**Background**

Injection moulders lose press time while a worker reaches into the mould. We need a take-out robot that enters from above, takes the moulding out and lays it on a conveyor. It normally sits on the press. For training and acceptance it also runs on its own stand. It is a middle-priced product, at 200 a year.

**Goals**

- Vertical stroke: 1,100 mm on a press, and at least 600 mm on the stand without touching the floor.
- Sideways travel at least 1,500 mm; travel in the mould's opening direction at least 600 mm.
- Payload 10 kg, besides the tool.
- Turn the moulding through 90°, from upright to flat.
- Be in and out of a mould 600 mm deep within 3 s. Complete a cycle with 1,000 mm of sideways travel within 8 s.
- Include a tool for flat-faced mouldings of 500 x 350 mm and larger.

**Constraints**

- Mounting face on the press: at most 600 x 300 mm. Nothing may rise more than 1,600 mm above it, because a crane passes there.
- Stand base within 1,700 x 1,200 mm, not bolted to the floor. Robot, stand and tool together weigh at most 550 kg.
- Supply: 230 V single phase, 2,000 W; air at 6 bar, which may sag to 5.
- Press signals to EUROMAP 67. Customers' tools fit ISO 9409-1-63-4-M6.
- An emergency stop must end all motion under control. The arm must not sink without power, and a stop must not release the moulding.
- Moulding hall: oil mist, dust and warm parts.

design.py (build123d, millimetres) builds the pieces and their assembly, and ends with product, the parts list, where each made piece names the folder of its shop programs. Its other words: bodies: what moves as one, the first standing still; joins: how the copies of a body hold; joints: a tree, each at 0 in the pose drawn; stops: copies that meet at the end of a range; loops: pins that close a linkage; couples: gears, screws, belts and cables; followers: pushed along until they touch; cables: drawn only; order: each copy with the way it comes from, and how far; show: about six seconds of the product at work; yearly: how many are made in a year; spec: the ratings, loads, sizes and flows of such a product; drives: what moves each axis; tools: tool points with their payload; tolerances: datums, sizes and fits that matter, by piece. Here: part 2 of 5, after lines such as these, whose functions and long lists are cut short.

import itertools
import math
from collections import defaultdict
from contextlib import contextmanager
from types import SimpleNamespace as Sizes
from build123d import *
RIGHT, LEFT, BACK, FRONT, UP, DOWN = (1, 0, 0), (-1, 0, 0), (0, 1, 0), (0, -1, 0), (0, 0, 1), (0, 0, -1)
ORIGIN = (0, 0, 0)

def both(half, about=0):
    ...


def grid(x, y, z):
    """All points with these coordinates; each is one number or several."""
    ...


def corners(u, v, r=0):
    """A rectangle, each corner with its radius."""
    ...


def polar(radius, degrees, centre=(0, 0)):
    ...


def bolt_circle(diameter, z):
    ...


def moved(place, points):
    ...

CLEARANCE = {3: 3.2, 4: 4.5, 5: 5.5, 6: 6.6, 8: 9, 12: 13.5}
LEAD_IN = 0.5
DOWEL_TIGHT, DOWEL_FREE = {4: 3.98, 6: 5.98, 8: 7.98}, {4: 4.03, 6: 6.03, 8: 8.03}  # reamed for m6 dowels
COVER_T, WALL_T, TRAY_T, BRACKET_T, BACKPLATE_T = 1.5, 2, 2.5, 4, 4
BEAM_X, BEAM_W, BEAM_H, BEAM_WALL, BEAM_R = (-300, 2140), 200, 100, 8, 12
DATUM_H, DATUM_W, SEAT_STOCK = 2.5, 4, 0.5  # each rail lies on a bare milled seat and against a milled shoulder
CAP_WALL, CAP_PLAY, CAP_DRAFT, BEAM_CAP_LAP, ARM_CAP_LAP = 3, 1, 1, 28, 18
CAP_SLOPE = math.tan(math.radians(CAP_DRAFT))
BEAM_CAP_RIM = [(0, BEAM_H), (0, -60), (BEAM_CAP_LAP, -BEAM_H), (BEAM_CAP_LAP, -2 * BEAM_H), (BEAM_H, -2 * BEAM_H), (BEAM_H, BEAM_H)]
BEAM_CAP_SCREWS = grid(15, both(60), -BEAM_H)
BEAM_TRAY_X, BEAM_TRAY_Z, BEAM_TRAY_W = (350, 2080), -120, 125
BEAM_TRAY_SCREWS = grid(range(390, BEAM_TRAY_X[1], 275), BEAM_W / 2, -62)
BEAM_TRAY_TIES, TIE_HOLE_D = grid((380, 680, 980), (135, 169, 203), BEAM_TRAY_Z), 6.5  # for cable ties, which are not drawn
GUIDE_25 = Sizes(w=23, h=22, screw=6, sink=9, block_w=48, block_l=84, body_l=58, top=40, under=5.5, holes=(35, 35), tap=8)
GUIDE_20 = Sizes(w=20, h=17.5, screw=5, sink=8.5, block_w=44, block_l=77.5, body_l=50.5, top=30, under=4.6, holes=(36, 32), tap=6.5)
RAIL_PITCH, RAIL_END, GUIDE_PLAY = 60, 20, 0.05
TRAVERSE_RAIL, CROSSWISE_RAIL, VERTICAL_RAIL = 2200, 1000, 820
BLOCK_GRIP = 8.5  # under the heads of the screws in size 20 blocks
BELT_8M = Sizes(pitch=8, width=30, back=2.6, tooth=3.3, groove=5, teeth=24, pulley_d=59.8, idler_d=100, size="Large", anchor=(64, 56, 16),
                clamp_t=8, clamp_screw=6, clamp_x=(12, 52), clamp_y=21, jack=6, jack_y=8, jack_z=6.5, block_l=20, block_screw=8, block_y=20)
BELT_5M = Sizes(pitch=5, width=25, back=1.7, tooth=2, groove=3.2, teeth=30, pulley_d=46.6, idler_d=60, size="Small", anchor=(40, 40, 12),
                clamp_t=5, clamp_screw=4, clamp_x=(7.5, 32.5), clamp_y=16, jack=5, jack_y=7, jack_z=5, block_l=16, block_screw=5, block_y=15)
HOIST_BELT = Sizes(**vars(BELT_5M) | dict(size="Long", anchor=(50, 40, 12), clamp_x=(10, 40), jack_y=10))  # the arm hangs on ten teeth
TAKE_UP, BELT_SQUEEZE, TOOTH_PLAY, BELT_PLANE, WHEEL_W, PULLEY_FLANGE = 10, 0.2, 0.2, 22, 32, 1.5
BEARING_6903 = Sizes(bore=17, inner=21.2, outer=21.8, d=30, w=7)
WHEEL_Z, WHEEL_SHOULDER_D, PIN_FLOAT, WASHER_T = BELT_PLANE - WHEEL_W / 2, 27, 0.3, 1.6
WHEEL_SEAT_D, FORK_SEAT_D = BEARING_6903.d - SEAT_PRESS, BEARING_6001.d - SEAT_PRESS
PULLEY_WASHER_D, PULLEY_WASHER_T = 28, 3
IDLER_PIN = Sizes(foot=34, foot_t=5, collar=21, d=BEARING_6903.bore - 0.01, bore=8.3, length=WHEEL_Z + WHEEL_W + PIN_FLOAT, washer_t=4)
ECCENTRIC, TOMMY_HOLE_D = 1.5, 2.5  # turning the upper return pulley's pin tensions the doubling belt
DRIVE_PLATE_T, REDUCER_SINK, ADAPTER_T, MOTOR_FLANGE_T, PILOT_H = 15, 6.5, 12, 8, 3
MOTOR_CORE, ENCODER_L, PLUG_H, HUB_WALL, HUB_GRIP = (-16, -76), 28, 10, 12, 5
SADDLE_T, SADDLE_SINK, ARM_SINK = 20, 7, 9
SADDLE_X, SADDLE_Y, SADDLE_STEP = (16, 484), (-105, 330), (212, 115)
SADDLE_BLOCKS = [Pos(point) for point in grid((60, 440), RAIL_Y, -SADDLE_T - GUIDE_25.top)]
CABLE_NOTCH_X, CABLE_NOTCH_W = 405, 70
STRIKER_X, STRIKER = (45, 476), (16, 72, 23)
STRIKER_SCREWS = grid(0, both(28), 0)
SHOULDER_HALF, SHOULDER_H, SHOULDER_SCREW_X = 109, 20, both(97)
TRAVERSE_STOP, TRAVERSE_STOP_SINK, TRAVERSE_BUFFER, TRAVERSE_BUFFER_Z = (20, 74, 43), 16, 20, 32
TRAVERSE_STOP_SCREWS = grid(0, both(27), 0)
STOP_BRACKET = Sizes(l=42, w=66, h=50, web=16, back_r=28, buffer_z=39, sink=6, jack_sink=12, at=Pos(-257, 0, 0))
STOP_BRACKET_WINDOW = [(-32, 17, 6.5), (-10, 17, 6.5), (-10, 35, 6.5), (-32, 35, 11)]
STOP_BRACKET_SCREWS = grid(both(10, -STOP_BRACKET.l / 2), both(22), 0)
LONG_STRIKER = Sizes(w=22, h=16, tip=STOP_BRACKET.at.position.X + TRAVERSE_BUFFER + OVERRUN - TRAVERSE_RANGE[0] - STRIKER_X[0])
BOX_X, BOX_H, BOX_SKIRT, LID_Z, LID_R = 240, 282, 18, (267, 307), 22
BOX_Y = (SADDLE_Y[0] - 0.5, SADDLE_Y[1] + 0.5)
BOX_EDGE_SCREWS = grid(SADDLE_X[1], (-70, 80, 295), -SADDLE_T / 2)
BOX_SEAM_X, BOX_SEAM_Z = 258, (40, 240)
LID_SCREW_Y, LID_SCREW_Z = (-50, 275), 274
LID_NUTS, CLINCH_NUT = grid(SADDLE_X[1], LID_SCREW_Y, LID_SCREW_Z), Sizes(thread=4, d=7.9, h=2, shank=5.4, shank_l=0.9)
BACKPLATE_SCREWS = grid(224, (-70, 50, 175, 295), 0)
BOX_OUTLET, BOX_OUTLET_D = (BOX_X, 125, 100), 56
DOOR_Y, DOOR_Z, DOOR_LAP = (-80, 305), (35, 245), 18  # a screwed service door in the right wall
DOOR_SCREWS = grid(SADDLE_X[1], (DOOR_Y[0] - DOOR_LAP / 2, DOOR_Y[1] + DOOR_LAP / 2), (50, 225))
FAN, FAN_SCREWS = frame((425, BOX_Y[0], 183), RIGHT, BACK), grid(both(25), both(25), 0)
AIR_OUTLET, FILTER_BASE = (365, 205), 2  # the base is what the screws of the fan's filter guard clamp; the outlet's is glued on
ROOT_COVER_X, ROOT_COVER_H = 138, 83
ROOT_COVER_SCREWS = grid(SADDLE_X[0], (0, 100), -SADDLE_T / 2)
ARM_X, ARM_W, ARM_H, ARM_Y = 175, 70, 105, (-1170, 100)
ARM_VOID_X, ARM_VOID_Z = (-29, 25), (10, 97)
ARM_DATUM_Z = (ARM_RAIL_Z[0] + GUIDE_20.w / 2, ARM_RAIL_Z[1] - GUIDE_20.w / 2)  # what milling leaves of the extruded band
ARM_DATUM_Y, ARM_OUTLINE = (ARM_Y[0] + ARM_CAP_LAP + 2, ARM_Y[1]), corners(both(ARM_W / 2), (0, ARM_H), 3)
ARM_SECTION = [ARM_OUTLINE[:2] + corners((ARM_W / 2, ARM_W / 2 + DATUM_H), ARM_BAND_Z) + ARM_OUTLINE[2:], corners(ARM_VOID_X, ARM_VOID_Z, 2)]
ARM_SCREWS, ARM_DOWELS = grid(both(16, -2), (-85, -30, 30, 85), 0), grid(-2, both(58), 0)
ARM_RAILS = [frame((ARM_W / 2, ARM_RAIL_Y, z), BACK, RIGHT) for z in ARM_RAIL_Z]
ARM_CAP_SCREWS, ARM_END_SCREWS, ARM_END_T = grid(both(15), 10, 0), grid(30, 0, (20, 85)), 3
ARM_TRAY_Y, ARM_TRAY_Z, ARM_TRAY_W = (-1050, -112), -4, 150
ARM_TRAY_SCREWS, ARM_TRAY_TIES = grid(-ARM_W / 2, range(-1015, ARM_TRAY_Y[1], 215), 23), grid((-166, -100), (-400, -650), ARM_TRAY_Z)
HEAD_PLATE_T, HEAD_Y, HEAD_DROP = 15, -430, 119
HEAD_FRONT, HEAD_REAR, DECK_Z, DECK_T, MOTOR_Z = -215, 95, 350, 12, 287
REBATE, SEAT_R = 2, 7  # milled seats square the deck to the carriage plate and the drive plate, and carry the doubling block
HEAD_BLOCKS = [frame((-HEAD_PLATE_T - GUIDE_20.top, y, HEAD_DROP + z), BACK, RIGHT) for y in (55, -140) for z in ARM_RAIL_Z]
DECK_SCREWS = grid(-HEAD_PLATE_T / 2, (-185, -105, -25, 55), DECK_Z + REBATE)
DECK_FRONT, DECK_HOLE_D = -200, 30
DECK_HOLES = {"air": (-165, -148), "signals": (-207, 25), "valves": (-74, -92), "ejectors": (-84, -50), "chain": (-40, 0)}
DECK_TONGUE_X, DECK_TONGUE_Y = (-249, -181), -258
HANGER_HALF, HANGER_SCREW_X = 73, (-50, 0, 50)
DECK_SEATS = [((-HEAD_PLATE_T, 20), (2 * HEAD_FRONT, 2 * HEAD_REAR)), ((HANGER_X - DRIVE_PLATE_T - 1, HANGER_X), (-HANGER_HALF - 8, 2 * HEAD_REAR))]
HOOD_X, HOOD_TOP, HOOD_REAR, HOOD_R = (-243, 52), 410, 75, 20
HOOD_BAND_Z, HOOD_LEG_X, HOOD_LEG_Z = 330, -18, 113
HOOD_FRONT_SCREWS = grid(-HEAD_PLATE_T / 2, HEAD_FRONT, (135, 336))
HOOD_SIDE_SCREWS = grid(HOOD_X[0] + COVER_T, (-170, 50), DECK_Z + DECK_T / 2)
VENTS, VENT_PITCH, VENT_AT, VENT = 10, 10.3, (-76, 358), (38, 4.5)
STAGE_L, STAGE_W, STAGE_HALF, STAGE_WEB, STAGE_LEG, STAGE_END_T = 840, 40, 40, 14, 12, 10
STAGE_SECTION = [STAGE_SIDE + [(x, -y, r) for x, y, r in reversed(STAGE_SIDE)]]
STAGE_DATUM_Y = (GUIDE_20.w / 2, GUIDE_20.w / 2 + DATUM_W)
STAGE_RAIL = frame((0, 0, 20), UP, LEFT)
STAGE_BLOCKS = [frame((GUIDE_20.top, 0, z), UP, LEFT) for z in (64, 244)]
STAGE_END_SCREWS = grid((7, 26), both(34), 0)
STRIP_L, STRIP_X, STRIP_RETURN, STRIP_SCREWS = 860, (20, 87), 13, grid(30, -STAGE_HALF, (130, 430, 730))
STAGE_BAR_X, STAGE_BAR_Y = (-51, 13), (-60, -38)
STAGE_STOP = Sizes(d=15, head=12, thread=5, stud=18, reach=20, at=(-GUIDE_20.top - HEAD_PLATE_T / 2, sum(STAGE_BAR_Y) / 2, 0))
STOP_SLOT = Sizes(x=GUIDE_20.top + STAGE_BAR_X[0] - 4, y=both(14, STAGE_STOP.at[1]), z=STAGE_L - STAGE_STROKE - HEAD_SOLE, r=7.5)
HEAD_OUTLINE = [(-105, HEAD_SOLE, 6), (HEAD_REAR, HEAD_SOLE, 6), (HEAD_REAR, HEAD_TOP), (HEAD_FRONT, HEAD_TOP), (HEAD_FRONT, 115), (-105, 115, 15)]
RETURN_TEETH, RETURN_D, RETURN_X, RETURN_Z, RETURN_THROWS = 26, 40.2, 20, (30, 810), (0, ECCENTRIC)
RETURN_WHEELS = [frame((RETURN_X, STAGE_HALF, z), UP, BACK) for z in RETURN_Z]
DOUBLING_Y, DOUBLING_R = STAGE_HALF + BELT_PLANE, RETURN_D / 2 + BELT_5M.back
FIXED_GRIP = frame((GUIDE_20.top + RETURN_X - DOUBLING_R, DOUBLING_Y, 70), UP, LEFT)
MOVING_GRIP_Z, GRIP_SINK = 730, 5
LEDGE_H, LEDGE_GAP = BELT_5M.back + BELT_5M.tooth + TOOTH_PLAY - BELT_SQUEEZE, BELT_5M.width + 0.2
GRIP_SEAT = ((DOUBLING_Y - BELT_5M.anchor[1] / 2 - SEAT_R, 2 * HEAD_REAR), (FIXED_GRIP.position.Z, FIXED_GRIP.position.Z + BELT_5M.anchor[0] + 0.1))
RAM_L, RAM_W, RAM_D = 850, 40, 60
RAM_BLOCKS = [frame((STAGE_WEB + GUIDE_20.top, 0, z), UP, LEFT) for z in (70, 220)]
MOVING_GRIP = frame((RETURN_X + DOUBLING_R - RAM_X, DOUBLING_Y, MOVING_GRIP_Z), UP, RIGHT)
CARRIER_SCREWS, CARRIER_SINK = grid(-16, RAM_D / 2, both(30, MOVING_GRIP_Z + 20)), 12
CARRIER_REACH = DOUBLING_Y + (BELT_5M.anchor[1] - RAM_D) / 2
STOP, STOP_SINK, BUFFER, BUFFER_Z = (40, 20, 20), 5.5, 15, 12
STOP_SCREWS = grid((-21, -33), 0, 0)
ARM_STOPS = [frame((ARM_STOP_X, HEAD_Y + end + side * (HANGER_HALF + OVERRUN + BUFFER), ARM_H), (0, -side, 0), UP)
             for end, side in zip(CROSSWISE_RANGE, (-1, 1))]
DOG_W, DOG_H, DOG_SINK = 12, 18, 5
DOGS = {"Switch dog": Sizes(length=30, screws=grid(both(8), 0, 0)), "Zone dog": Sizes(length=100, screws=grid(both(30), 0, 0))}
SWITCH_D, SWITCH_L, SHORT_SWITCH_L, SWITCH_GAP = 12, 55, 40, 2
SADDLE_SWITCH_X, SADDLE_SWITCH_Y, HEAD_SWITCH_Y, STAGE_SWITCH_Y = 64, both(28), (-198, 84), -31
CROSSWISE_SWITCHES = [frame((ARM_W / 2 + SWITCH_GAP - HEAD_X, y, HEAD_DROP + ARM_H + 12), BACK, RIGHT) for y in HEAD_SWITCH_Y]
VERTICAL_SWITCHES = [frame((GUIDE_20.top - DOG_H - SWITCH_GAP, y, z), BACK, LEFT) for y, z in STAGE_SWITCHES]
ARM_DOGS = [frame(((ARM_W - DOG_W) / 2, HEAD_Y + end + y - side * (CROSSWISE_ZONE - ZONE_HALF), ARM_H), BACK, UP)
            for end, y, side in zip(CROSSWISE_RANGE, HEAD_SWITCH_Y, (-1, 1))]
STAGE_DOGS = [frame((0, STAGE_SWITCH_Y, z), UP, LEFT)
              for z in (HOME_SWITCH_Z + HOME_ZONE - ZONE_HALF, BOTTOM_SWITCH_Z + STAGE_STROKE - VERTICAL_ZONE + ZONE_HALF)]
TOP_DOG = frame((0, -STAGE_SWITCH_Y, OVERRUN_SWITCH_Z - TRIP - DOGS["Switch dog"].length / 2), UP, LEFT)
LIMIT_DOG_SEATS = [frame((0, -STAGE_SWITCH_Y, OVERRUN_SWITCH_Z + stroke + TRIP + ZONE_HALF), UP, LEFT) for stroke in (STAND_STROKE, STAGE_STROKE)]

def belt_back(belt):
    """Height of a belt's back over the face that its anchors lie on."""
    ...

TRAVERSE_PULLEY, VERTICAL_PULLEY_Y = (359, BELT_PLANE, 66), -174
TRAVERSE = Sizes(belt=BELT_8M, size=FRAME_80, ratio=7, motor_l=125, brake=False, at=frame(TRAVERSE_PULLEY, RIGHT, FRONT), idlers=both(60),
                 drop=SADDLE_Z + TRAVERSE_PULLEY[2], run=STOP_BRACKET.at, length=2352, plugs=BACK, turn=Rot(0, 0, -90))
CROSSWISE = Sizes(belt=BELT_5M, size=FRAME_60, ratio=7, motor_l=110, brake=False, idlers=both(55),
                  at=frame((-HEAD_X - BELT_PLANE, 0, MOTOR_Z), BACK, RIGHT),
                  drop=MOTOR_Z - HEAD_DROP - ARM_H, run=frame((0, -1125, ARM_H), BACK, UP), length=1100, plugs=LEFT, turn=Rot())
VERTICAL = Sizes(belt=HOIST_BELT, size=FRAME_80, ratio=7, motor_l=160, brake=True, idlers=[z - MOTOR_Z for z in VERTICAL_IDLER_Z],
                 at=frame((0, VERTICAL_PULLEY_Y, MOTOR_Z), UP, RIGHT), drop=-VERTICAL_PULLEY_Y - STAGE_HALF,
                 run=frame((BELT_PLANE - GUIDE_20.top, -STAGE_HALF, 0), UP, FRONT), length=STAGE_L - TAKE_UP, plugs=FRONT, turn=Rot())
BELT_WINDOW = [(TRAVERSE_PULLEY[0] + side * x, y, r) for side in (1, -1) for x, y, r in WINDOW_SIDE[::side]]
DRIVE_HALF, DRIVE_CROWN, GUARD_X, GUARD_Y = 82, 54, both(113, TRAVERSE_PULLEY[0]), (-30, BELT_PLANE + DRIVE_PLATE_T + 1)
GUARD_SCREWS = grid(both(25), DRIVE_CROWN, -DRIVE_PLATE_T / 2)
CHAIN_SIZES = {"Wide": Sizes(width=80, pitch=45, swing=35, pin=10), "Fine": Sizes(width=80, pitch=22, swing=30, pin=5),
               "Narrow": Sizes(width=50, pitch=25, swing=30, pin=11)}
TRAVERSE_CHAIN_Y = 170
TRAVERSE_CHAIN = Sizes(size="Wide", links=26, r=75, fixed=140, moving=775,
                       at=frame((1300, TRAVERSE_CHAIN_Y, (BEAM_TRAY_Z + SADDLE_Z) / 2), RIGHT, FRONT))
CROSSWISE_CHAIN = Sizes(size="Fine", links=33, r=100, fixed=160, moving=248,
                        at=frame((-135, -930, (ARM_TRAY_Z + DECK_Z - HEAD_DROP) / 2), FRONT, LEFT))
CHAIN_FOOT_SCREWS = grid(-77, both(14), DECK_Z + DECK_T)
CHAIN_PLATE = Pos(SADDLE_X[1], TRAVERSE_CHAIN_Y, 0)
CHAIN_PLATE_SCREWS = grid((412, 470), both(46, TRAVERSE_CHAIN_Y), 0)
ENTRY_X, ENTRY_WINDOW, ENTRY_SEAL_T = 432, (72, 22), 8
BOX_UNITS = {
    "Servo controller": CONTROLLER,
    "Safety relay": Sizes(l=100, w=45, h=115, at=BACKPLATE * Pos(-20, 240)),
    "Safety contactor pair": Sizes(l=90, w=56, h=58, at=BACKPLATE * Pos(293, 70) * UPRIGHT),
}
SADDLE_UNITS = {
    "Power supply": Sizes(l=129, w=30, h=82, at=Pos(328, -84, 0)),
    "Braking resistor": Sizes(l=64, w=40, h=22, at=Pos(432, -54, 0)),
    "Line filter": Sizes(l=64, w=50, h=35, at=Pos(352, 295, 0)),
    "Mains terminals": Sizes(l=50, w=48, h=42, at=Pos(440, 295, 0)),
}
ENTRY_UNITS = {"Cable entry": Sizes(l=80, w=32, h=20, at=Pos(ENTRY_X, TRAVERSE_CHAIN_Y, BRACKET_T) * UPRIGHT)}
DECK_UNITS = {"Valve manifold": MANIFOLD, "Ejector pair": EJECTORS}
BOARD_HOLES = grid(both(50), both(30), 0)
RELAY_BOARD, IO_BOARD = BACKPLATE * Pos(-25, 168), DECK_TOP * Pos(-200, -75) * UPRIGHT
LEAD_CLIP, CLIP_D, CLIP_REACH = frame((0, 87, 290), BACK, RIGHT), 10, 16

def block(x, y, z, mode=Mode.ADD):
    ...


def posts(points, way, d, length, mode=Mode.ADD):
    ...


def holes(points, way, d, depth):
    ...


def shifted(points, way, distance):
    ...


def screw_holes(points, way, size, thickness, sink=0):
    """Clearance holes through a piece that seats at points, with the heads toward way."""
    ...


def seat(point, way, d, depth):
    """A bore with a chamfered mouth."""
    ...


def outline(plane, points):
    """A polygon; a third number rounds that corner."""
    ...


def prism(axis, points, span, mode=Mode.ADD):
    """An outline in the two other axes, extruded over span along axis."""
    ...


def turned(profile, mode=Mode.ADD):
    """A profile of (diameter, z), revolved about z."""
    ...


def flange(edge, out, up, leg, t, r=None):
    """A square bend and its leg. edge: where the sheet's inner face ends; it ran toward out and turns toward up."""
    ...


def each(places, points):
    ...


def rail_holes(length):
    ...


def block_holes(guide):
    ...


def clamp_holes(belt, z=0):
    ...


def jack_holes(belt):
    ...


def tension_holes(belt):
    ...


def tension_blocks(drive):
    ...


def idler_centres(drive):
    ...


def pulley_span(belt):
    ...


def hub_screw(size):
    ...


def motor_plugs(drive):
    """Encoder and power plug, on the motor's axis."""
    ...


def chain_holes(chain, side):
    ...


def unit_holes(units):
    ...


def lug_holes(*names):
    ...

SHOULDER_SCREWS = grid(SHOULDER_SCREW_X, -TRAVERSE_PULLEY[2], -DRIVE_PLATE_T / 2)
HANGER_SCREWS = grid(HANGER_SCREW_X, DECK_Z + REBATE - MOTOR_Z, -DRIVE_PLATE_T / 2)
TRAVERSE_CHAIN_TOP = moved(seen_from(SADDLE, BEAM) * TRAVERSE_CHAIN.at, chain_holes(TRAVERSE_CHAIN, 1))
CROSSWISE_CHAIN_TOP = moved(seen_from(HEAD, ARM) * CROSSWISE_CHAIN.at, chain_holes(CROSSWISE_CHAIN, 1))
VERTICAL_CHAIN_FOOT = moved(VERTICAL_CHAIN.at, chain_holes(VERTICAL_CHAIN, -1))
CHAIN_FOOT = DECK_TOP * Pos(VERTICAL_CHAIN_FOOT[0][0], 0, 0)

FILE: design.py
def beam_cap_form(wall):
    """The cap's outside, or with no wall its hollow."""
    nose, chin, edge_r, inset = 58, 34, 14, CAP_WALL - wall
    play = CAP_PLAY + BEAM_CAP_LAP * CAP_SLOPE
    mouth = corners(both(BEAM_W / 2 + play + wall), (-BEAM_H - play + CAP_PLAY - wall, play + wall))
    with BuildPart(mode=Mode.PRIVATE) as form:
        extrude(outline(Plane.YZ.offset(BEAM_CAP_LAP), mouth), 2 * nose, dir=LEFT, taper=CAP_DRAFT)
        split(bisect_by=Plane((inset - nose, 0, CAP_WALL), z_dir=(BEAM_H, 0, nose - chin)))
        fillet(form.edges().filter_by_position(Axis.X, -2 * nose, BEAM_CAP_LAP / 2), edge_r - inset)
    return form.part


def make_beam_cap():
    with BuildPart() as part:
        add(beam_cap_form(CAP_WALL))
        add(beam_cap_form(0), mode=Mode.SUBTRACT)
        prism("y", BEAM_CAP_RIM, both(BEAM_W), Mode.SUBTRACT)
        screw_holes(BEAM_CAP_SCREWS, DOWN, 4, 2 * CAP_WALL)
    return part.part


def make_beam_tray():
    t, near, far = TRAY_T, BEAM_W / 2 + 2 * TRAY_T, BEAM_W / 2 + BEAM_TRAY_W - 2 * TRAY_T
    start = Pos(-BEAM_TRAY_X[0], 0, 0)
    x = (0, BEAM_TRAY_X[1] - BEAM_TRAY_X[0])
    with BuildPart() as part:
        block(x, (near, far), (BEAM_TRAY_Z - t, BEAM_TRAY_Z))
        flange(grid(x, near, BEAM_TRAY_Z), FRONT, UP, 70, t)
        flange(grid(x, far, BEAM_TRAY_Z), BACK, UP, 25, t)
        screw_holes(moved(start, BEAM_TRAY_SCREWS), BACK, 5, t)
        screw_holes(moved(start * TRAVERSE_CHAIN.at, chain_holes(TRAVERSE_CHAIN, -1)), DOWN, 5, t)
        holes(moved(start, BEAM_TRAY_TIES), UP, TIE_HOLE_D, t)
        holes(moved(start, lug_holes("tray")), DOWN, 4, t)
    return part.part


# Profile guides

def rail_section(guide, play=0):
    half, top, groove = guide.w / 2 + play, guide.h + play, guide.h - 7
    side = [(half, 0), (half, groove - 4), (half - 2.5, groove - 1.5), (half - 2.5, groove + 1), (half, groove + 3.5), (half, top - 1.5), (half - 1.5, top)]
    return side + [(-y, z) for y, z in reversed(side)]


def guide_rail(guide, length):
    with BuildPart() as part:
        prism("x", rail_section(guide), (0, length))
        screw_holes(rail_holes(length), UP, guide.screw, guide.h, guide.sink)
    return part.part


def guide_block(guide):
    with BuildPart() as part:
        block(both(guide.body_l / 2), both(guide.block_w / 2), (guide.under, guide.top))
        prism("x", corners(both(guide.block_w / 2 - 0.5), (guide.under, guide.top - 1), 2), both(guide.block_l / 2))  # end caps and wipers
        prism("x", rail_section(guide, GUIDE_PLAY), both(guide.block_l), Mode.SUBTRACT)
        holes(block_holes(guide), UP, guide.screw, guide.tap)
    return part.part


def make_traverse_rail():
    return guide_rail(GUIDE_25, TRAVERSE_RAIL)


def make_crosswise_rail():
    return guide_rail(GUIDE_20, CROSSWISE_RAIL)


def make_vertical_rail():
    return guide_rail(GUIDE_20, VERTICAL_RAIL)


def make_guide_block_25():
    return guide_block(GUIDE_25)


def make_guide_block_20():
    return guide_block(GUIDE_20)


# Belts and what holds them

def tooth_line(belt, first, last, root, toward):
    """The toothed side of a straight run, from tooth number first to last."""
    foot, tip = belt.groove / 2 - 0.1, belt.groove / 3
    shape = ((-foot, 0), (-tip, belt.tooth), (tip, belt.tooth), (foot, 0))
    return [((n + 0.5) * belt.pitch + x, root + toward * height) for n in range(first, last) for x, height in shape]


def belt_run(drive):
    """The belt from anchor to anchor; it is drawn on under its travelling loop"""
    belt = drive.belt
    root, back = belt.anchor[2], belt_back(belt)
    teeth = tooth_line(belt, 0, drive.length // belt.pitch, root, -1)
    with BuildPart() as part:
        prism("y", [(0, back), (0, root), *teeth, (drive.length, root), (drive.length, back)], both(belt.width / 2))
    return part.part


def loop_line(drive, depth):
    """The belt's way under the first idler, over the pulley and under the second idler, at depth below its back."""
    belt = drive.belt
    r, crown = belt.idler_d / 2 + depth, belt.pulley_d / 2 + belt.back - depth
    first, second = (centre[:2] for centre in idler_centres(drive))
    leave, meet = (math.degrees(math.atan2(-y, -x) + side * math.acos((r + crown) / math.hypot(x, y))) for (x, y), side in ((first, -1), (second, 1)))
    with BuildLine(mode=Mode.PRIVATE) as way:
        rise = ThreePointArc(*(polar(r, a, first) for a in (-90, (leave - 90) / 2, leave)))
        up = Line(rise @ 1, polar(crown, leave + 180))
        over = ThreePointArc(*(polar(crown, a) for a in (leave + 180, (leave + meet) / 2, meet - 180)))
        Line(over @ 1, polar(r, meet, second))
        ThreePointArc(*(polar(r, a, second) for a in (meet, (meet + 270) / 2, 270)))
    first_groove = rise.length + up.length + crown * math.radians((leave + 180) % (360 / belt.teeth))
    return way.wire(), first_groove


def cut_length(drive):
    """Of the one open belt that run and loop are, in whole teeth."""
    belt = drive.belt
    cords, _ = loop_line(drive, belt.back - (belt.teeth * belt.pitch / math.pi - belt.pulley_d) / 2)
    return belt.pitch * round((drive.length + cords.length - drive.idlers[1] + drive.idlers[0]) / belt.pitch)


def belt_loop(drive):
    """The omega that the idlers lift out of the belt, with its teeth in the pulley. It travels, so it is drawn apart from the run"""
    belt = drive.belt
    (back, _), (root, first_groove) = loop_line(drive, 0), loop_line(drive, belt.back)
    pitch, tooth_r, run_y = math.pi * belt.pulley_d / belt.teeth, belt.groove / 2 - 0.1, belt_back(belt) - drive.drop
    spots = [(first_groove % pitch + n * pitch) / root.length for n in range(int(root.length / pitch))]
    teeth = [root @ spot + (root % spot).cross(Vector(UP)) * (belt.tooth - tooth_r) for spot in spots]
    with BuildPart() as part:
        with BuildSketch(Plane.XY.offset(BELT_PLANE)):
            with BuildLine():
                add([back, root])
                Line(back @ 0, root @ 0)
                Line(back @ 1, root @ 1)
            make_face()
            with Locations(*(centre for centre in teeth if centre.Y > run_y + tooth_r)):
                Circle(tooth_r)
            split(bisect_by=Plane.ZX.offset(run_y + 0.05))
        extrude(amount=belt.width / 2, both=True)
    return part.part


def make_traverse_belt():
    return belt_run(TRAVERSE)


def make_crosswise_belt():
    return belt_run(CROSSWISE)


def make_vertical_belt():
    return belt_run(VERTICAL)


def make_traverse_belt_loop():
    return belt_loop(TRAVERSE)


def make_crosswise_belt_loop():
    return belt_loop(CROSSWISE)


def make_vertical_belt_loop():
    return belt_loop(VERTICAL)


def make_doubling_belt():
    """Its teeth are left off where it lies on the pulleys"""
    belt, span, r, bare = BELT_5M, RETURN_Z[1] - RETURN_Z[0], RETURN_D / 2, 3
    runs = [[(0, side * r), *tooth_line(belt, bare, span // belt.pitch - bare, side * r, -side), (span, side * r)] for side in (-1, 1)]
    with BuildPart() as part:
        with BuildSketch(Plane.XY.offset(BELT_PLANE)):
            with Locations((span / 2, 0)):
                SlotCenterToCenter(span, 2 * DOUBLING_R)
            Polygon(*runs[0], *reversed(runs[1]), align=None, mode=Mode.SUBTRACT)
            with Locations((0, 0), (span, 0)):
                Circle(r, mode=Mode.SUBTRACT)
        extrude(amount=belt.width / 2, both=True)
    return part.part


def belt_anchor(belt):
    length, width, height = belt.anchor
    with BuildPart() as part:
        block((0, length), both(width / 2), (0, height))
        with Locations((length / 2, 0, height)), GridLocations(belt.pitch, 0, length // belt.pitch, 1):
            Box(belt.groove, width, 2 * (belt.tooth + TOOTH_PLAY), mode=Mode.SUBTRACT)
        with Locations(*grid(length / 2, both(width / 2), height)):
            Box(length, width - belt.width, 2 * (belt.tooth + TOOTH_PLAY), mode=Mode.SUBTRACT)
        holes(clamp_holes(belt), DOWN, belt.clamp_screw, height)
        holes(jack_holes(belt), LEFT, belt.jack, 4 * belt.jack)
    return part.part


def belt_clamp(belt):
    with BuildPart() as part:
        prism("z", corners((0, belt.anchor[0]), both(belt.anchor[1] / 2), 2), (0, belt.clamp_t))
        screw_holes(clamp_holes(belt), UP, belt.clamp_screw, belt.clamp_t)
    return part.part


def tension_block(belt):
    with BuildPart() as part:
        block((-belt.block_l, 0), both(belt.anchor[1] / 2), (0, belt.anchor[2]))
        screw_holes(jack_holes(belt), LEFT, belt.jack, belt.block_l)
        screw_holes(tension_holes(belt), UP, belt.block_screw, belt.anchor[2])
    return part.part


def make_large_anchor():
    return belt_anchor(BELT_8M)


def make_small_anchor():
    return belt_anchor(BELT_5M)


def make_long_anchor():
    return belt_anchor(HOIST_BELT)


def make_long_clamp_plate():
    return belt_clamp(HOIST_BELT)


def make_large_clamp_plate():
    return belt_clamp(BELT_8M)


def make_small_clamp_plate():
    return belt_clamp(BELT_5M)


def make_large_tension_block():
    return tension_block(BELT_8M)


def make_small_tension_block():
    return tension_block(BELT_5M)


def make_doubling_block():
    length, width, _ = BELT_5M.anchor
    height = FIXED_GRIP.position.X + REBATE
    with BuildPart() as part:
        block((0, length), both(width / 2), (-LEDGE_H, height))
        block((0, length), both(LEDGE_GAP / 2), (-LEDGE_H, 0), Mode.SUBTRACT)
        screw_holes(clamp_holes(BELT_5M, -LEDGE_H), UP, BELT_5M.clamp_screw, height + LEDGE_H)
    return part.part


def make_doubling_carrier():
    length, face, far = 76, MOVING_GRIP.position.X, RAM_D / 2 + CARRIER_REACH
    level, z = Pos(0, 0, -MOVING_GRIP_Z), both(length / 2, BELT_5M.anchor[0] / 2)
    with BuildPart() as part:
        block((face, 0), (RAM_D / 2, far), z)
        block((face - LEDGE_H, face), both(BELT_5M.anchor[1] / 2, DOUBLING_Y), z)
        block((face - LEDGE_H, face), both(LEDGE_GAP / 2, DOUBLING_Y), z, Mode.SUBTRACT)
        screw_holes(moved(level * MOVING_GRIP, clamp_holes(BELT_5M, -LEDGE_H)), RIGHT, BELT_5M.clamp_screw, LEDGE_H - face)
        screw_holes(moved(level, CARRIER_SCREWS), BACK, 5, CARRIER_REACH, CARRIER_SINK)
    return part.part


# Wheels

def wheel_bore():
    holes([ORIGIN], DOWN, WHEEL_SHOULDER_D, WHEEL_W)
    seat(ORIGIN, DOWN, WHEEL_SEAT_D, BEARING_6903.w)
    seat((0, 0, WHEEL_W), UP, WHEEL_SEAT_D, BEARING_6903.w)


def idler(belt):
    with BuildPart() as part:
        posts([ORIGIN], UP, belt.idler_d, WHEEL_W)
        chamfer(part.edges().filter_by(GeomType.CIRCLE), LEAD_IN)
        wheel_bore()
    return part.part


def toothed_rim(belt, teeth, d, span):
    with BuildSketch(Plane.XY.offset(span[0])) as rim:
        Circle(d / 2)
        with PolarLocations(d / 2, teeth):
            SlotOverall(2 * (belt.tooth + TOOTH_PLAY), belt.groove, mode=Mode.SUBTRACT)
    extrude(rim.sketch, span[1] - span[0])
    posts(grid(0, 0, (span[0], span[1] - PULLEY_FLANGE)), UP, d + 5, PULLEY_FLANGE)


def key_top(size):
    return size.shaft / 2 + size.key / 2 - 0.5


def drive_pulley(drive):
    belt, size, span = drive.belt, drive.size, pulley_span(drive.belt)
    with BuildPart() as part:
        toothed_rim(belt, belt.teeth, belt.pulley_d, span)
        seat((0, 0, span[0]), DOWN, size.shaft, span[1] - span[0])
        block((0, key_top(size) + 0.3), both(size.key / 2), span, Mode.SUBTRACT)  # DIN 6885 keyway
    return part.part


def make_large_idler():
    return idler(BELT_8M)


def make_small_idler():
    return idler(BELT_5M)


def make_return_pulley():
    with BuildPart() as part:
        toothed_rim(BELT_5M, RETURN_TEETH, RETURN_D, (0, WHEEL_W))
        wheel_bore()
    return part.part


def make_traverse_pulley():
    return drive_pulley(TRAVERSE)


def make_crosswise_pulley():
    return drive_pulley(CROSSWISE)


def make_vertical_pulley():
    return drive_pulley(VERTICAL)


def wheel_pin(throw):
    pin = IDLER_PIN
    turned([(0, 0), (pin.foot, 0), (pin.foot, pin.foot_t), (pin.collar, pin.foot_t), (pin.collar, WHEEL_Z), (pin.d, WHEEL_Z),
            (pin.d, pin.length - LEAD_IN), (pin.d - 2 * LEAD_IN, pin.length), (0, pin.length)])
    holes([(0, throw, 0)], DOWN, pin.bore, pin.length)


def make_idler_pin():
    with BuildPart() as part:
        wheel_pin(0)
    return part.part


def make_eccentric_pin():
    with BuildPart() as part:
        wheel_pin(ECCENTRIC)
        holes([(0, IDLER_PIN.foot / 2, IDLER_PIN.foot_t / 2)], BACK, TOMMY_HOLE_D, IDLER_PIN.foot / 2 - ECCENTRIC)
    return part.part


def make_idler_washer():
    return ring(8.4, IDLER_PIN.collar, IDLER_PIN.washer_t)


def make_pulley_retainer():
    return ring(CLEARANCE[5], PULLEY_WASHER_D, PULLEY_WASHER_T)


# Motors and reducers. Each lies behind its mounting face at z = 0.

def reducer_case(drive):
    size, wall = drive.size, 8
    square = corners(both(size.side / 2), both(size.side / 2), 5)
    with BuildPart() as part:
        prism("z", square, (-size.gear_l, 0))
        posts([ORIGIN], DOWN, size.side - 10, size.length)
        prism("z", square, (-size.length, ADAPTER_T - size.length))
        posts([ORIGIN], UP, size.pilot, PILOT_H)
        holes([(0, 0, PILOT_H)], UP, size.shaft + 5.1, size.gear_l)
        holes([(0, 0, -2 * wall)], UP, size.side - 2 * wall, size.gear_l - 2 * wall - 3)
        holes([(0, 0, -size.length)], DOWN, size.motor_shaft + 2 * HUB_WALL + 0.2, size.length - 2 * wall)
        posts([hub_screw(size)], BACK, 9, size.side, Mode.SUBTRACT)
        holes([(0, 0, -size.length)], DOWN, size.motor_pilot, PILOT_H + 0.5)
        holes(bolt_circle(size.circle, 0), UP, size.screw, 13)
        holes(bolt_circle(size.motor_circle, -size.length), DOWN, size.screw, ADAPTER_T)
    return part.part


def sun_diameter(drive):
    return (drive.size.side - 17) / (drive.ratio - 1)


def reducer_output(drive):
    """Keyed shaft, carrier and three planets."""
    size, (start, end) = drive.size, (DRIVE_PLATE_T + z for z in pulley_span(drive.belt))
    ring_d, sun_d, carrier_z, carrier_t = size.side - 17, sun_diameter(drive), -16.1, 7
    with BuildPart() as part:
        posts([ORIGIN], UP, size.shaft, end - 0.5)
        chamfer(part.edges().sort_by(Axis.Z)[-1], LEAD_IN)
        posts([(0, 0, carrier_z)], UP, size.shaft + 5, start - carrier_z)
        block((0, key_top(size)), both(size.key / 2), (start + 2, end - 3))
        posts([(0, 0, carrier_z)], DOWN, ring_d, carrier_t)
        planets = [(*polar((ring_d + sun_d) / 4, angle), carrier_z) for angle in (0, 120, 240)]
        posts(planets, DOWN, (ring_d - sun_d) / 2 - 0.4, size.gear_l - 21)
        holes([(0, 0, end)], UP, 5, 14)
    return part.part


def reducer_sun(drive):
    """Sun wheel on the hub that clamps the motor's shaft."""
    size = drive.size
    start = [(0, 0, 6 - size.length)]
    with BuildPart() as part:
        posts(start, UP, size.motor_shaft + 2 * HUB_WALL, size.motor_shaft_l + 2)
        posts(start, UP, sun_diameter(drive), size.length - 32)
        holes(start, DOWN, size.motor_shaft, size.motor_shaft_l - 3)
        block((0, size.side), both(0.75), (-size.length, 32 - size.length), Mode.SUBTRACT)
        screw_holes([hub_screw(size)], BACK, 4, size.side, size.side - HUB_GRIP)
        holes([hub_screw(size)], BACK, 4, size.side)
    return part.part


def motor_case(drive):
    size, half, body_l = drive.size, drive.size.side / 2, drive.motor_l - ENCODER_L
    flat = size.side * 0.2
    with BuildPart() as part:
        prism("z", corners(both(half), both(half), 5), (-MOTOR_FLANGE_T, 0))
        prism("z", [(half, flat), (flat, half), (-flat, half), (-half, flat), (-half, -flat), (-flat, -half), (flat, -half), (half, -flat)], (-body_l, 0))
        posts([ORIGIN], DOWN, size.side - 6, drive.motor_l)  # encoder cover
        posts(motor_plugs(drive), drive.plugs, 16, half + PLUG_H)  # keyed plugs
        posts([ORIGIN], UP, size.motor_pilot, PILOT_H)
        holes([(0, 0, PILOT_H)], UP, size.motor_shaft + 0.1, drive.motor_l - 5)
        holes([(0, 0, MOTOR_CORE[0] + 0.2)], UP, half + 1, MOTOR_CORE[0] - MOTOR_CORE[1] + 0.4)
        holes([(0, 0, -body_l - 5)], UP, half + 6, 12)
        if drive.brake:
            holes([(0, 0, 20.3 - body_l)], UP, size.side - 18, 6.6)
        screw_holes(bolt_circle(size.motor_circle, 0), DOWN, size.screw, MOTOR_FLANGE_T)
    return part.part


def motor_rotor(drive):
    size, body_l, shaft_l = drive.size, drive.motor_l - ENCODER_L, drive.size.motor_shaft_l
    with BuildPart() as part:
        posts([(0, 0, shaft_l)], DOWN, size.motor_shaft, shaft_l + body_l + 14)
        posts([(0, 0, MOTOR_CORE[0])], DOWN, size.side / 2, MOTOR_CORE[0] - MOTOR_CORE[1])
        posts([(0, 0, -body_l - 10)], DOWN, size.side / 2, 2)  # encoder disc
        if drive.brake:
            posts([(0, 0, 20 - body_l)], DOWN, size.side - 20, 6)  # brake disc
    return part.part


def make_traverse_reducer():
    return reducer_case(TRAVERSE)


def make_traverse_reducer_output():
    return reducer_output(TRAVERSE)


def make_traverse_reducer_sun():
    return reducer_sun(TRAVERSE)


def make_traverse_motor():
    return motor_case(TRAVERSE)


def make_traverse_rotor():
    return motor_rotor(TRAVERSE)


def make_crosswise_reducer():
    return reducer_case(CROSSWISE)


def make_crosswise_reducer_output():
    return reducer_output(CROSSWISE)


def make_crosswise_reducer_sun():
    return reducer_sun(CROSSWISE)


def make_crosswise_motor():
    return motor_case(CROSSWISE)


def make_crosswise_rotor():
    return motor_rotor(CROSSWISE)


def make_vertical_reducer():
    return reducer_case(VERTICAL)


def make_vertical_reducer_output():
    return reducer_output(VERTICAL)


def make_vertical_reducer_sun():
    return reducer_sun(VERTICAL)


def make_vertical_motor():
    return motor_case(VERTICAL)


def make_vertical_rotor():
    return motor_rotor(VERTICAL)


def drive_seat(drive, place=Pos()):
    """Pilot bore and screw holes for the reducer, and the idlers' threads."""
    size, way = drive.size, Plane(place).z_dir
    back = moved(place, [(0, 0, -DRIVE_PLATE_T)])
    holes(back, -way, size.shaft + 10, DRIVE_PLATE_T)
    seat(back[0], -way, size.pilot, PILOT_H + 1)
    screw_holes(moved(place, bolt_circle(size.circle, -DRIVE_PLATE_T)), way, size.screw, DRIVE_PLATE_T, REDUCER_SINK)
    holes(moved(place, idler_centres(drive)), way, 8, DRIVE_PLATE_T)


# Traverse carriage and control box

def make_traverse_carriage():
    (left, right), (front, rear), (step_x, step_y) = SADDLE_X, SADDLE_Y, SADDLE_STEP
    near, far = both(CABLE_NOTCH_W / 2, TRAVERSE_CHAIN_Y)
    edge = [(left, front, 4), (right, front, 4), (right, near), (CABLE_NOTCH_X, near, 10), (CABLE_NOTCH_X, far, 10), (right, far),
            (right, rear, 4), (step_x, rear, 4), (step_x, step_y, 15), (left, step_y, 4)]
    with BuildPart() as part:
        prism("z", edge, (-SADDLE_T, 0))
        prism("z", BELT_WINDOW, (-SADDLE_T, 0), Mode.SUBTRACT)
        screw_holes(each(SADDLE_BLOCKS, block_holes(GUIDE_25)), UP, 6, SADDLE_T, SADDLE_SINK)
        screw_holes(each([Pos(x, 0, -SADDLE_T) for x in STRIKER_X], STRIKER_SCREWS), UP, 6, SADDLE_T, SADDLE_SINK)
        screw_holes(shifted(ARM_SCREWS, RIGHT, ARM_X), DOWN, 8, SADDLE_T, ARM_SINK)
        holes(shifted(ARM_DOWELS, RIGHT, ARM_X), UP, DOWEL_TIGHT[8], SADDLE_T)
        holes(moved(TRAVERSE.at, SHOULDER_SCREWS), UP, 8, SADDLE_T)
        holes(grid(SADDLE_SWITCH_X, SADDLE_SWITCH_Y, 0), UP, SWITCH_D, SADDLE_T)
        holes(BACKPLATE_SCREWS + CHAIN_PLATE_SCREWS, UP, 5, 12)
        holes(unit_holes(SADDLE_UNITS), UP, 4, 10)
        holes(shifted(unit_holes(ENTRY_UNITS), DOWN, BRACKET_T), UP, CLEARANCE[6], 3)  # room for the tips of the cable entry's screws
        holes(BOX_EDGE_SCREWS, RIGHT, 4, 10)
        holes(ROOT_COVER_SCREWS, LEFT, 4, 10)
    return part.part


def make_traverse_drive_plate():
    sole, tongue, bottom = -TRAVERSE_PULLEY[2], 70, -84
    side = [(tongue, bottom, 8), (tongue, sole, 7.5), (SHOULDER_HALF, sole), (SHOULDER_HALF, sole + SHOULDER_H), (DRIVE_HALF, sole + SHOULDER_H, 8),
            (DRIVE_HALF, DRIVE_CROWN, 3)]
    with BuildPart() as part:
        prism("z", side + [(-x, *rest) for x, *rest in reversed(side)], (-DRIVE_PLATE_T, 0))
        drive_seat(TRAVERSE)
        screw_holes(SHOULDER_SCREWS, BACK, 8, SHOULDER_H)
        holes(GUARD_SCREWS, BACK, 4, 10)
    return part.part


def make_belt_guard():
    """The drive plate is its back."""
    t, ceiling, sill, lap = COVER_T, TRAVERSE_PULLEY[2] + DRIVE_CROWN, 0.5, 4
    x, y = ((low + t, high - t) for low, high in (GUARD_X, GUARD_Y))
    with BuildPart() as part:
        block(x, y, (ceiling, ceiling + t))
        flange(grid(x, y[0], ceiling), FRONT, DOWN, ceiling - t - sill, t)
        for edge, wall, out, inward in zip(x, GUARD_X, (LEFT, RIGHT), (RIGHT, LEFT)):
            flange(grid(edge, y, ceiling), out, DOWN, ceiling - t - sill, t)
            flange(grid(wall, y[1], (sill, ceiling - 3 * t)), BACK, inward, x[1] - TRAVERSE_PULLEY[0] - DRIVE_HALF + lap, t)
        screw_holes(moved(TRAVERSE.at, GUARD_SCREWS), UP, 4, t)
    return part.part


def make_striker():
    length, width, height = STRIKER
    with BuildPart() as part:
        block(both(length / 2), both(width / 2), (-height, 0))
        holes(STRIKER_SCREWS, UP, 6, 17)
    return part.part


def make_long_striker():
    (length, width, _), nose = STRIKER, LONG_STRIKER
    side = [(length / 2, width / 2, 2), (-length / 2, width / 2, 2), (-length / 2, nose.w / 2, 10), (nose.tip, nose.w / 2, 2)]
    with BuildPart() as part:
        prism("z", side + [(x, -y, r) for x, y, r in reversed(side)], (-nose.h, 0))
        holes(STRIKER_SCREWS, UP, 6, nose.h)
    return part.part

def make_stop_bracket():
    b, foot_h = STOP_BRACKET, BELT_8M.anchor[2]
    with BuildPart() as part:
        block((-b.l, 0), both(b.w / 2), (0, foot_h))
        prism("y", [(-b.l, 0), (0, 0), (0, b.h), (-b.l, b.h, b.back_r)], both(b.web / 2))
        prism("y", STOP_BRACKET_WINDOW, both(b.web / 2), Mode.SUBTRACT)
        screw_holes(STOP_BRACKET_SCREWS, UP, 8, foot_h, b.sink)
        screw_holes(jack_holes(BELT_8M), LEFT, BELT_8M.jack, b.l, b.jack_sink)
        holes([(0, 0, b.buffer_z)], RIGHT, 6, 12.5)
    return part.part


def make_traverse_stop():
    length, width, height = TRAVERSE_STOP
    with BuildPart() as part:
        block(both(length / 2), both(width / 2), (0, height))
        prism("x", corners(both(BELT_8M.width / 2 + 5), both(belt_back(BELT_8M) + 3.4), 7.5), both(length / 2), Mode.SUBTRACT)
        screw_holes(TRAVERSE_STOP_SCREWS, UP, 8, height, TRAVERSE_STOP_SINK)
        holes([(length / 2, 0, TRAVERSE_BUFFER_Z)], RIGHT, 6, length)
    return part.part


def make_stop_block():
    length, width, height = STOP
    with BuildPart() as part:
        block((-length, 0), both(width / 2), (0, height))
        screw_holes(STOP_SCREWS, UP, 5, height, STOP_SINK)
        holes([(0, 0, BUFFER_Z)], RIGHT, 4, 13)
    return part.part


def dog(kind):
    with BuildPart() as part:
        block(both(kind.length / 2), both(DOG_W / 2), (0, DOG_H))
        screw_holes(kind.screws, UP, 4, DOG_H, DOG_SINK)
    return part.part


def make_switch_dog():
    return dog(DOGS["Switch dog"])


def make_zone_dog():
    return dog(DOGS["Zone dog"])


def make_box_wall():
    t, right, (front, rear), z = WALL_T, SADDLE_X[1], BOX_Y, (-BOX_SKIRT, BOX_H)
    with BuildPart() as part:
        block((right, right + t), (front + t, rear - t), z)
        for y, out in ((front + t, FRONT), (rear - t, BACK)):
            flange(grid(right, y, z), out, LEFT, right - t - BOX_X, t)
        block((right, right + t), both(58, TRAVERSE_CHAIN_Y), (z[0], BRACKET_T + 2), Mode.SUBTRACT)  # for the chain plate
        with BuildSketch(Plane(FAN)):
            for radius, mode in ((27, Mode.ADD), (20, Mode.SUBTRACT), (17, Mode.ADD), (9, Mode.SUBTRACT)):
                Circle(radius, mode=mode)
            with PolarLocations(18, 3, start_angle=90):
                Rectangle(24, 4, mode=Mode.SUBTRACT)
        extrude(amount=-t, mode=Mode.SUBTRACT)
        with BuildSketch(Plane.XZ.offset(-rear)), Locations(AIR_OUTLET), GridLocations(12, 0, 12, 1):
            SlotOverall(80, 5, rotation=90)  # air outlet
        extrude(amount=-t, mode=Mode.SUBTRACT)
        screw_holes(moved(FAN, FAN_SCREWS) + grid(BOX_SEAM_X, front, BOX_SEAM_Z), FRONT, 4, t)
        screw_holes(grid(BOX_SEAM_X, rear, BOX_SEAM_Z), BACK, 4, t)
        screw_holes(BOX_EDGE_SCREWS, RIGHT, 4, t)
        prism("x", corners(DOOR_Y, DOOR_Z, 10), (right, right + t), Mode.SUBTRACT)
        holes(LID_NUTS + DOOR_SCREWS, LEFT, CLINCH_NUT.shank, t)
    return part.part


def make_box_door():
    y, z = ((low - DOOR_LAP, high + DOOR_LAP) for low, high in (DOOR_Y, DOOR_Z))
    with BuildPart() as part:
        prism("x", corners(y, z, 6), (0, COVER_T))
        screw_holes(shifted(DOOR_SCREWS, LEFT, SADDLE_X[1]), RIGHT, 4, COVER_T)
    return part.part


def make_backplate():
    t, (front, rear) = BACKPLATE_T, BOX_Y
    y = (front + 2 * t, rear - 2 * t)
    with BuildPart() as part:
        block((BOX_X, BOX_X + t), y, (2 * t, BOX_H))
        flange(grid(BOX_X, y, 2 * t), DOWN, LEFT, 22, t)
        for edge, face, out in zip(y, BOX_Y, (FRONT, BACK)):
            flange(grid(BOX_X + t, edge, (4 * t, BOX_H)), out, RIGHT, 20, t)
            holes(grid(BOX_SEAM_X, face, BOX_SEAM_Z), out, 4, t)
        screw_holes(BACKPLATE_SCREWS, UP, 5, t)
        holes([BOX_OUTLET], LEFT, BOX_OUTLET_D, t)
        holes(unit_holes(BOX_UNITS) + grid(BOX_X + t, LID_SCREW_Y, LID_SCREW_Z) + lug_holes("backplate", "to deck"), RIGHT, 4, t)
        holes(moved(RELAY_BOARD, BOARD_HOLES), RIGHT, 3, t)
    return part.part


def make_box_lid():
    t, height = COVER_T, LID_Z[1] - LID_Z[0]
    left, right, y = BOX_X, SADDLE_X[1] + WALL_T, (BOX_Y[0] - 1, BOX_Y[1] + 1)
    flat, ceiling = (left + LID_R, right - LID_R), height - t
    with BuildPart() as part:
        for span in ((y[0] - 2 * t, y[0] - t), (y[1] + t, y[1] + 2 * t)):
            prism("y", [(left - t, 0), (right + t, 0), (right + t, height, LID_R + t), (left - t, height, LID_R + t)], span)
            block((left, right), span, (ceiling - t, height), Mode.SUBTRACT)
        block(flat, y, (ceiling, height))
        for edge, out in zip(y, (FRONT, BACK)):
            flange(grid(flat, edge, ceiling), out, DOWN, 0, t)
        for edge, face, out in zip(flat, (left, right), (LEFT, RIGHT)):
            flange(grid(edge, y, ceiling), out, DOWN, ceiling - LID_R, t, LID_R)
            screw_holes(grid(face, LID_SCREW_Y, LID_SCREW_Z - LID_Z[0]), out, 4, t)
    return part.part


def make_root_cover():
    t = COVER_T
    x, y, ceiling = (SADDLE_X[0] + t, ROOT_COVER_X), (SADDLE_Y[0] + t, SADDLE_STEP[1]), ROOT_COVER_H - t
    with BuildPart() as part:
        block(x, y, (ceiling, ROOT_COVER_H))
        flange(grid(x[0], y, ceiling), LEFT, DOWN, ceiling - t + BOX_SKIRT, t)
        flange(grid(x, y[0], ceiling), FRONT, DOWN, ceiling - t, t)
        prism("y", corners(both(68, x[1]), both(26), 5), both(3 * t, y[0]), Mode.SUBTRACT)  # cable way to the tray
        screw_holes(ROOT_COVER_SCREWS, LEFT, 4, t)
    return part.part


def make_chain_plate():
    """It shuts the carriage's cable notch, but for the window under the cable entry."""
    local = CHAIN_PLATE.inverse()
    with BuildPart() as part:
        prism("z", corners((CABLE_NOTCH_X - SADDLE_X[1] - 3, 50), both(56), 5), (0, BRACKET_T))
        prism("z", corners(both(ENTRY_WINDOW[1] / 2, ENTRY_X - SADDLE_X[1]), both(ENTRY_WINDOW[0] / 2), 3), (0, BRACKET_T), Mode.SUBTRACT)
        screw_holes(moved(local, CHAIN_PLATE_SCREWS + TRAVERSE_CHAIN_TOP), UP, 5, BRACKET_T)
        holes(moved(local, unit_holes(ENTRY_UNITS)), UP, 4, BRACKET_T)
    return part.part


# Crosswise arm and carriage

def make_crosswise_arm():
    top_wall, floor = ARM_H - ARM_VOID_Z[1], ARM_VOID_Z[0]
    with BuildPart() as part:
        prism("y", ARM_OUTLINE, ARM_Y)
        block((ARM_W / 2, ARM_W / 2 + DATUM_H), ARM_DATUM_Y, ARM_DATUM_Z)
        prism("y", ARM_SECTION[1], ARM_Y, Mode.SUBTRACT)
        holes(ARM_SCREWS, DOWN, 8, floor)
        holes(ARM_DOWELS, DOWN, DOWEL_FREE[8], floor)
        holes(shifted(ARM_CAP_SCREWS, BACK, ARM_Y[0]), DOWN, 4, floor)
        holes(each(ARM_RAILS, rail_holes(CROSSWISE_RAIL)), RIGHT, GUIDE_20.screw, ARM_W / 2 - ARM_VOID_X[1])
        holes(each(tension_blocks(CROSSWISE), tension_holes(BELT_5M)) + each(ARM_STOPS, STOP_SCREWS), UP, 5, top_wall)
        holes(each(ARM_DOGS, DOGS["Zone dog"].screws), UP, 4, 11)
        holes(ARM_TRAY_SCREWS, LEFT, 5, ARM_W / 2 + ARM_VOID_X[0])
        holes(shifted(ARM_END_SCREWS, BACK, ARM_Y[1]), BACK, 4, 13)
    return part.part


def make_arm_end_plate():
    with BuildPart() as part:
        prism("y", ARM_OUTLINE, (0, ARM_END_T))
        screw_holes(ARM_END_SCREWS, BACK, 4, ARM_END_T)
    return part.part


def arm_cap_form(wall):
    """The cap's outside, or with no wall its hollow."""
    nose, chin, crown, edge_r, inset = 90, 30, 14, 6, CAP_WALL - wall
    play, top = CAP_PLAY + ARM_CAP_LAP * CAP_SLOPE, ARM_H + crown + CAP_WALL
    mouth = corners(both(ARM_W / 2 + play + wall), (CAP_PLAY - play - wall, top - inset))
    with BuildPart(mode=Mode.PRIVATE) as form:
        extrude(outline(Plane.XZ.offset(-ARM_CAP_LAP), mouth), 2 * nose, dir=FRONT, taper=CAP_DRAFT)
        split(bisect_by=Plane((0, -nose, top), z_dir=(0, top, nose - chin)).offset(inset))
        fillet(form.edges().filter_by_position(Axis.Y, -2 * nose, 0), edge_r - inset)
    return form.part


def make_arm_cap():
    with BuildPart() as part:
        add(arm_cap_form(CAP_WALL))
        add(arm_cap_form(0), mode=Mode.SUBTRACT)
        screw_holes(ARM_CAP_SCREWS, DOWN, 4, 2 * CAP_WALL)
    return part.part


def make_arm_tray():
    t, near, far = TRAY_T, -ARM_W / 2 - 2 * TRAY_T, -ARM_W / 2 - ARM_TRAY_W + 2 * TRAY_T
    with BuildPart() as part:
        block((far, near), ARM_TRAY_Y, (ARM_TRAY_Z - t, ARM_TRAY_Z))
        flange(grid(near, ARM_TRAY_Y, ARM_TRAY_Z), RIGHT, UP, 36, t)
        flange(grid(far, ARM_TRAY_Y, ARM_TRAY_Z), LEFT, UP, 12, t)
        screw_holes(ARM_TRAY_SCREWS, LEFT, 5, t)
        screw_holes(moved(CROSSWISE_CHAIN.at, chain_holes(CROSSWISE_CHAIN, -1)), DOWN, 5, t)
        holes(ARM_TRAY_TIES, UP, TIE_HOLE_D, t)
    return part.part


def make_crosswise_carriage():
    t = HEAD_PLATE_T
    with BuildPart() as part:
        prism("x", HEAD_OUTLINE, (-t, 0))
        prism("x", corners(STOP_SLOT.y, (STOP_SLOT.z, HOOD_TOP), STOP_SLOT.r), (-t, 0), Mode.SUBTRACT)
        prism("x", corners(*GRIP_SEAT, SEAT_R), (-REBATE, 0), Mode.SUBTRACT)
        drive_seat(VERTICAL, VERTICAL.at)
        screw_holes(each(HEAD_BLOCKS, block_holes(GUIDE_20)), RIGHT, GUIDE_20.screw, t, t - BLOCK_GRIP)
        screw_holes(each(STAGE_BLOCKS, block_holes(GUIDE_20)), LEFT, GUIDE_20.screw, t, t - BLOCK_GRIP)
        screw_holes(moved(FIXED_GRIP, clamp_holes(BELT_5M, FIXED_GRIP.position.X)), LEFT, BELT_5M.clamp_screw, t, GRIP_SINK)
        holes([(0, y, z) for _, y, z in each(CROSSWISE_SWITCHES + VERTICAL_SWITCHES, [ORIGIN])], RIGHT, SWITCH_D, t)
        holes(DECK_SCREWS, UP, 6, 18)
        holes(HOOD_FRONT_SCREWS, FRONT, 4, 10)
        holes([LEAD_CLIP.position], RIGHT, 4, t)
    return part.part


def make_deck():
    left, level = HOOD_X[0] + COVER_T, Pos(0, 0, -DECK_Z)
    with BuildPart() as part:
        prism("z", [(0, DECK_FRONT), (0, HOOD_REAR), (left, HOOD_REAR), (left, DECK_FRONT, 10),
                    (DECK_TONGUE_X[0], HEAD_FRONT), (DECK_TONGUE_X[0], DECK_TONGUE_Y, 5), (DECK_TONGUE_X[1], DECK_TONGUE_Y, 5),
                    (DECK_TONGUE_X[1], DECK_FRONT, 10)], (0, DECK_T))
        prism("z", corners(both(-STOP_SLOT.x), STOP_SLOT.y, STOP_SLOT.r), (0, DECK_T), Mode.SUBTRACT)
        for x, y in DECK_SEATS:
            prism("z", corners(x, y, SEAT_R), (0, REBATE), Mode.SUBTRACT)
        screw_holes(moved(level, DECK_SCREWS) + moved(level * CROSSWISE.at, HANGER_SCREWS), UP, 6, DECK_T)
        for (x, y), (z, way) in itertools.product(DECK_HOLES.values(), ((0, DOWN), (DECK_T, UP))):
            seat((x, y, z), way, DECK_HOLE_D, DECK_T)
        holes(moved(level, CROSSWISE_CHAIN_TOP), DOWN, 5, DECK_T)
        holes(moved(level, CHAIN_FOOT_SCREWS), UP, 5, DECK_T)
        holes(moved(level, unit_holes(DECK_UNITS) + lug_holes("deck")), UP, 4, DECK_T)
        holes(moved(level * IO_BOARD, BOARD_HOLES), UP, 3, DECK_T)
        holes(moved(level, HOOD_SIDE_SCREWS), LEFT, 4, 10)
    return part.part


def make_crosswise_drive_plate():
    with BuildPart() as part:
        block(both(HANGER_HALF), (4 - CROSSWISE.drop, DECK_Z + REBATE - MOTOR_Z), (-DRIVE_PLATE_T, 0))
        drive_seat(CROSSWISE)
        holes(HANGER_SCREWS, BACK, 6, 18)
    return part.part


def make_hood():
    t = COVER_T
    left, right, ceiling = HOOD_X[0] + 2 * t, HOOD_X[1] - 2 * t, HOOD_TOP - t
    brow_y, brow_z = HEAD_FRONT + HOOD_R, ceiling - HOOD_R
    notch_x, notch_z = DECK_TONGUE_X[1] + 6, DECK_Z + DECK_T + 2
    arm_y, chain_x, chain_y = -66, -70, -35
    with BuildPart() as part:
        prism("y", [(left, brow_z), (left, notch_z), (notch_x, notch_z, 3), (notch_x, HOOD_BAND_Z, 3), (HOOD_LEG_X, HOOD_BAND_Z, 3),
                    (HOOD_LEG_X, HOOD_LEG_Z, 3), (right, HOOD_LEG_Z), (right, brow_z)], (HEAD_FRONT - t, HEAD_FRONT))
        flange(grid((left, right), HEAD_FRONT, brow_z), UP, BACK, 0, t, HOOD_R)
        prism("z", [(left, brow_y), (right, brow_y), (right, arm_y), (STOP_SLOT.x, arm_y, 5), (STOP_SLOT.x, chain_y, 5), (chain_x, chain_y, 5),
                    (chain_x, HOOD_REAR, 5), (left, HOOD_REAR)], (ceiling, HOOD_TOP))
        flange(grid(left, (brow_y + 5, HOOD_REAR), ceiling), LEFT, DOWN, ceiling - DECK_Z, t)
        flange(grid(right, HEAD_FRONT, (HOOD_LEG_Z, brow_z - 5)), RIGHT, BACK, arm_y - HEAD_FRONT - t, t)
        with BuildSketch(Plane.XZ.offset(-HEAD_FRONT)), Locations(VENT_AT), GridLocations(VENT_PITCH, 0, VENTS, 1):
            SlotOverall(*VENT, rotation=90)
        extrude(amount=t, mode=Mode.SUBTRACT)
        screw_holes(HOOD_FRONT_SCREWS, FRONT, 4, t)
        screw_holes(HOOD_SIDE_SCREWS, LEFT, 4, t)
    return part.part


def make_chain_foot():
    t, y, local = BRACKET_T, both(CHAIN_SIZES["Narrow"].width / 2), CHAIN_FOOT.inverse()
    with BuildPart() as part:
        block((-t, 0), y, (2 * t, 44))
        flange(grid(-t, y, 2 * t), DOWN, LEFT, 21, t)
        screw_holes(moved(local, CHAIN_FOOT_SCREWS), UP, 5, t)
        screw_holes(moved(local, VERTICAL_CHAIN_FOOT), LEFT, 5, t)
    return part.part


# Vertical arm

def make_first_stage():
    with BuildPart() as part:
        prism("z", STAGE_SECTION[0], (0, STAGE_L))
        block((-DATUM_H, 0), STAGE_DATUM_Y, (0, STAGE_L))
        holes(moved(STAGE_RAIL, rail_holes(VERTICAL_RAIL)), LEFT, GUIDE_20.screw, STAGE_WEB)
        screw_holes(each(RAM_BLOCKS, block_holes(GUIDE_20)), LEFT, GUIDE_20.screw, STAGE_WEB + DATUM_H, STAGE_WEB + DATUM_H - BLOCK_GRIP)
        holes(each(STAGE_DOGS + LIMIT_DOG_SEATS, DOGS["Zone dog"].screws) + moved(TOP_DOG, DOGS["Switch dog"].screws), LEFT, 4, 11)
        for place, throw in zip(RETURN_WHEELS, RETURN_THROWS):
            holes(moved(place, [(0, throw, 0)]), BACK, 8, STAGE_LEG)
        holes(STRIP_SCREWS, FRONT, 4, STAGE_LEG)
        holes(STAGE_END_SCREWS, DOWN, 5, 14)
        holes(shifted(STAGE_END_SCREWS, UP, STAGE_L), UP, 5, 14)
    return part.part


def make_stage_end_plate():
    (tip, heel), (front, rear), behind_strip, root_r = STAGE_BAR_X, STAGE_BAR_Y, 0.5 - STAGE_HALF, 6.5
    with BuildPart() as part:
        prism("z", [(tip, front, 5), (heel, front, 3), (heel, behind_strip, root_r), (STAGE_W, behind_strip, 3), (STAGE_W, STAGE_HALF, 3),
                    (0, STAGE_HALF, 3), (0, rear, root_r), (tip, rear, 5)], (0, STAGE_END_T))
        prism("z", corners(both(20, STAGE_W), both(18), 7), (0, STAGE_END_T), Mode.SUBTRACT)  # the second stage's rail passes here
        screw_holes(STAGE_END_SCREWS + moved(VERTICAL.run, jack_holes(HOIST_BELT)), UP, 5, STAGE_END_T)
        holes([STAGE_STOP.at], DOWN, STAGE_STOP.thread, STAGE_END_T)
    return part.part


def make_stage_stop():
    """A urethane head on a stud; its root is at z = 0."""
    stop = STAGE_STOP
    with BuildPart() as part:
        posts([ORIGIN], UP, stop.d, stop.head)
        fillet(part.edges().sort_by(Axis.Z)[-1], stop.d / 5)
        shank(stop.thread, stop.stud)
    return part.part
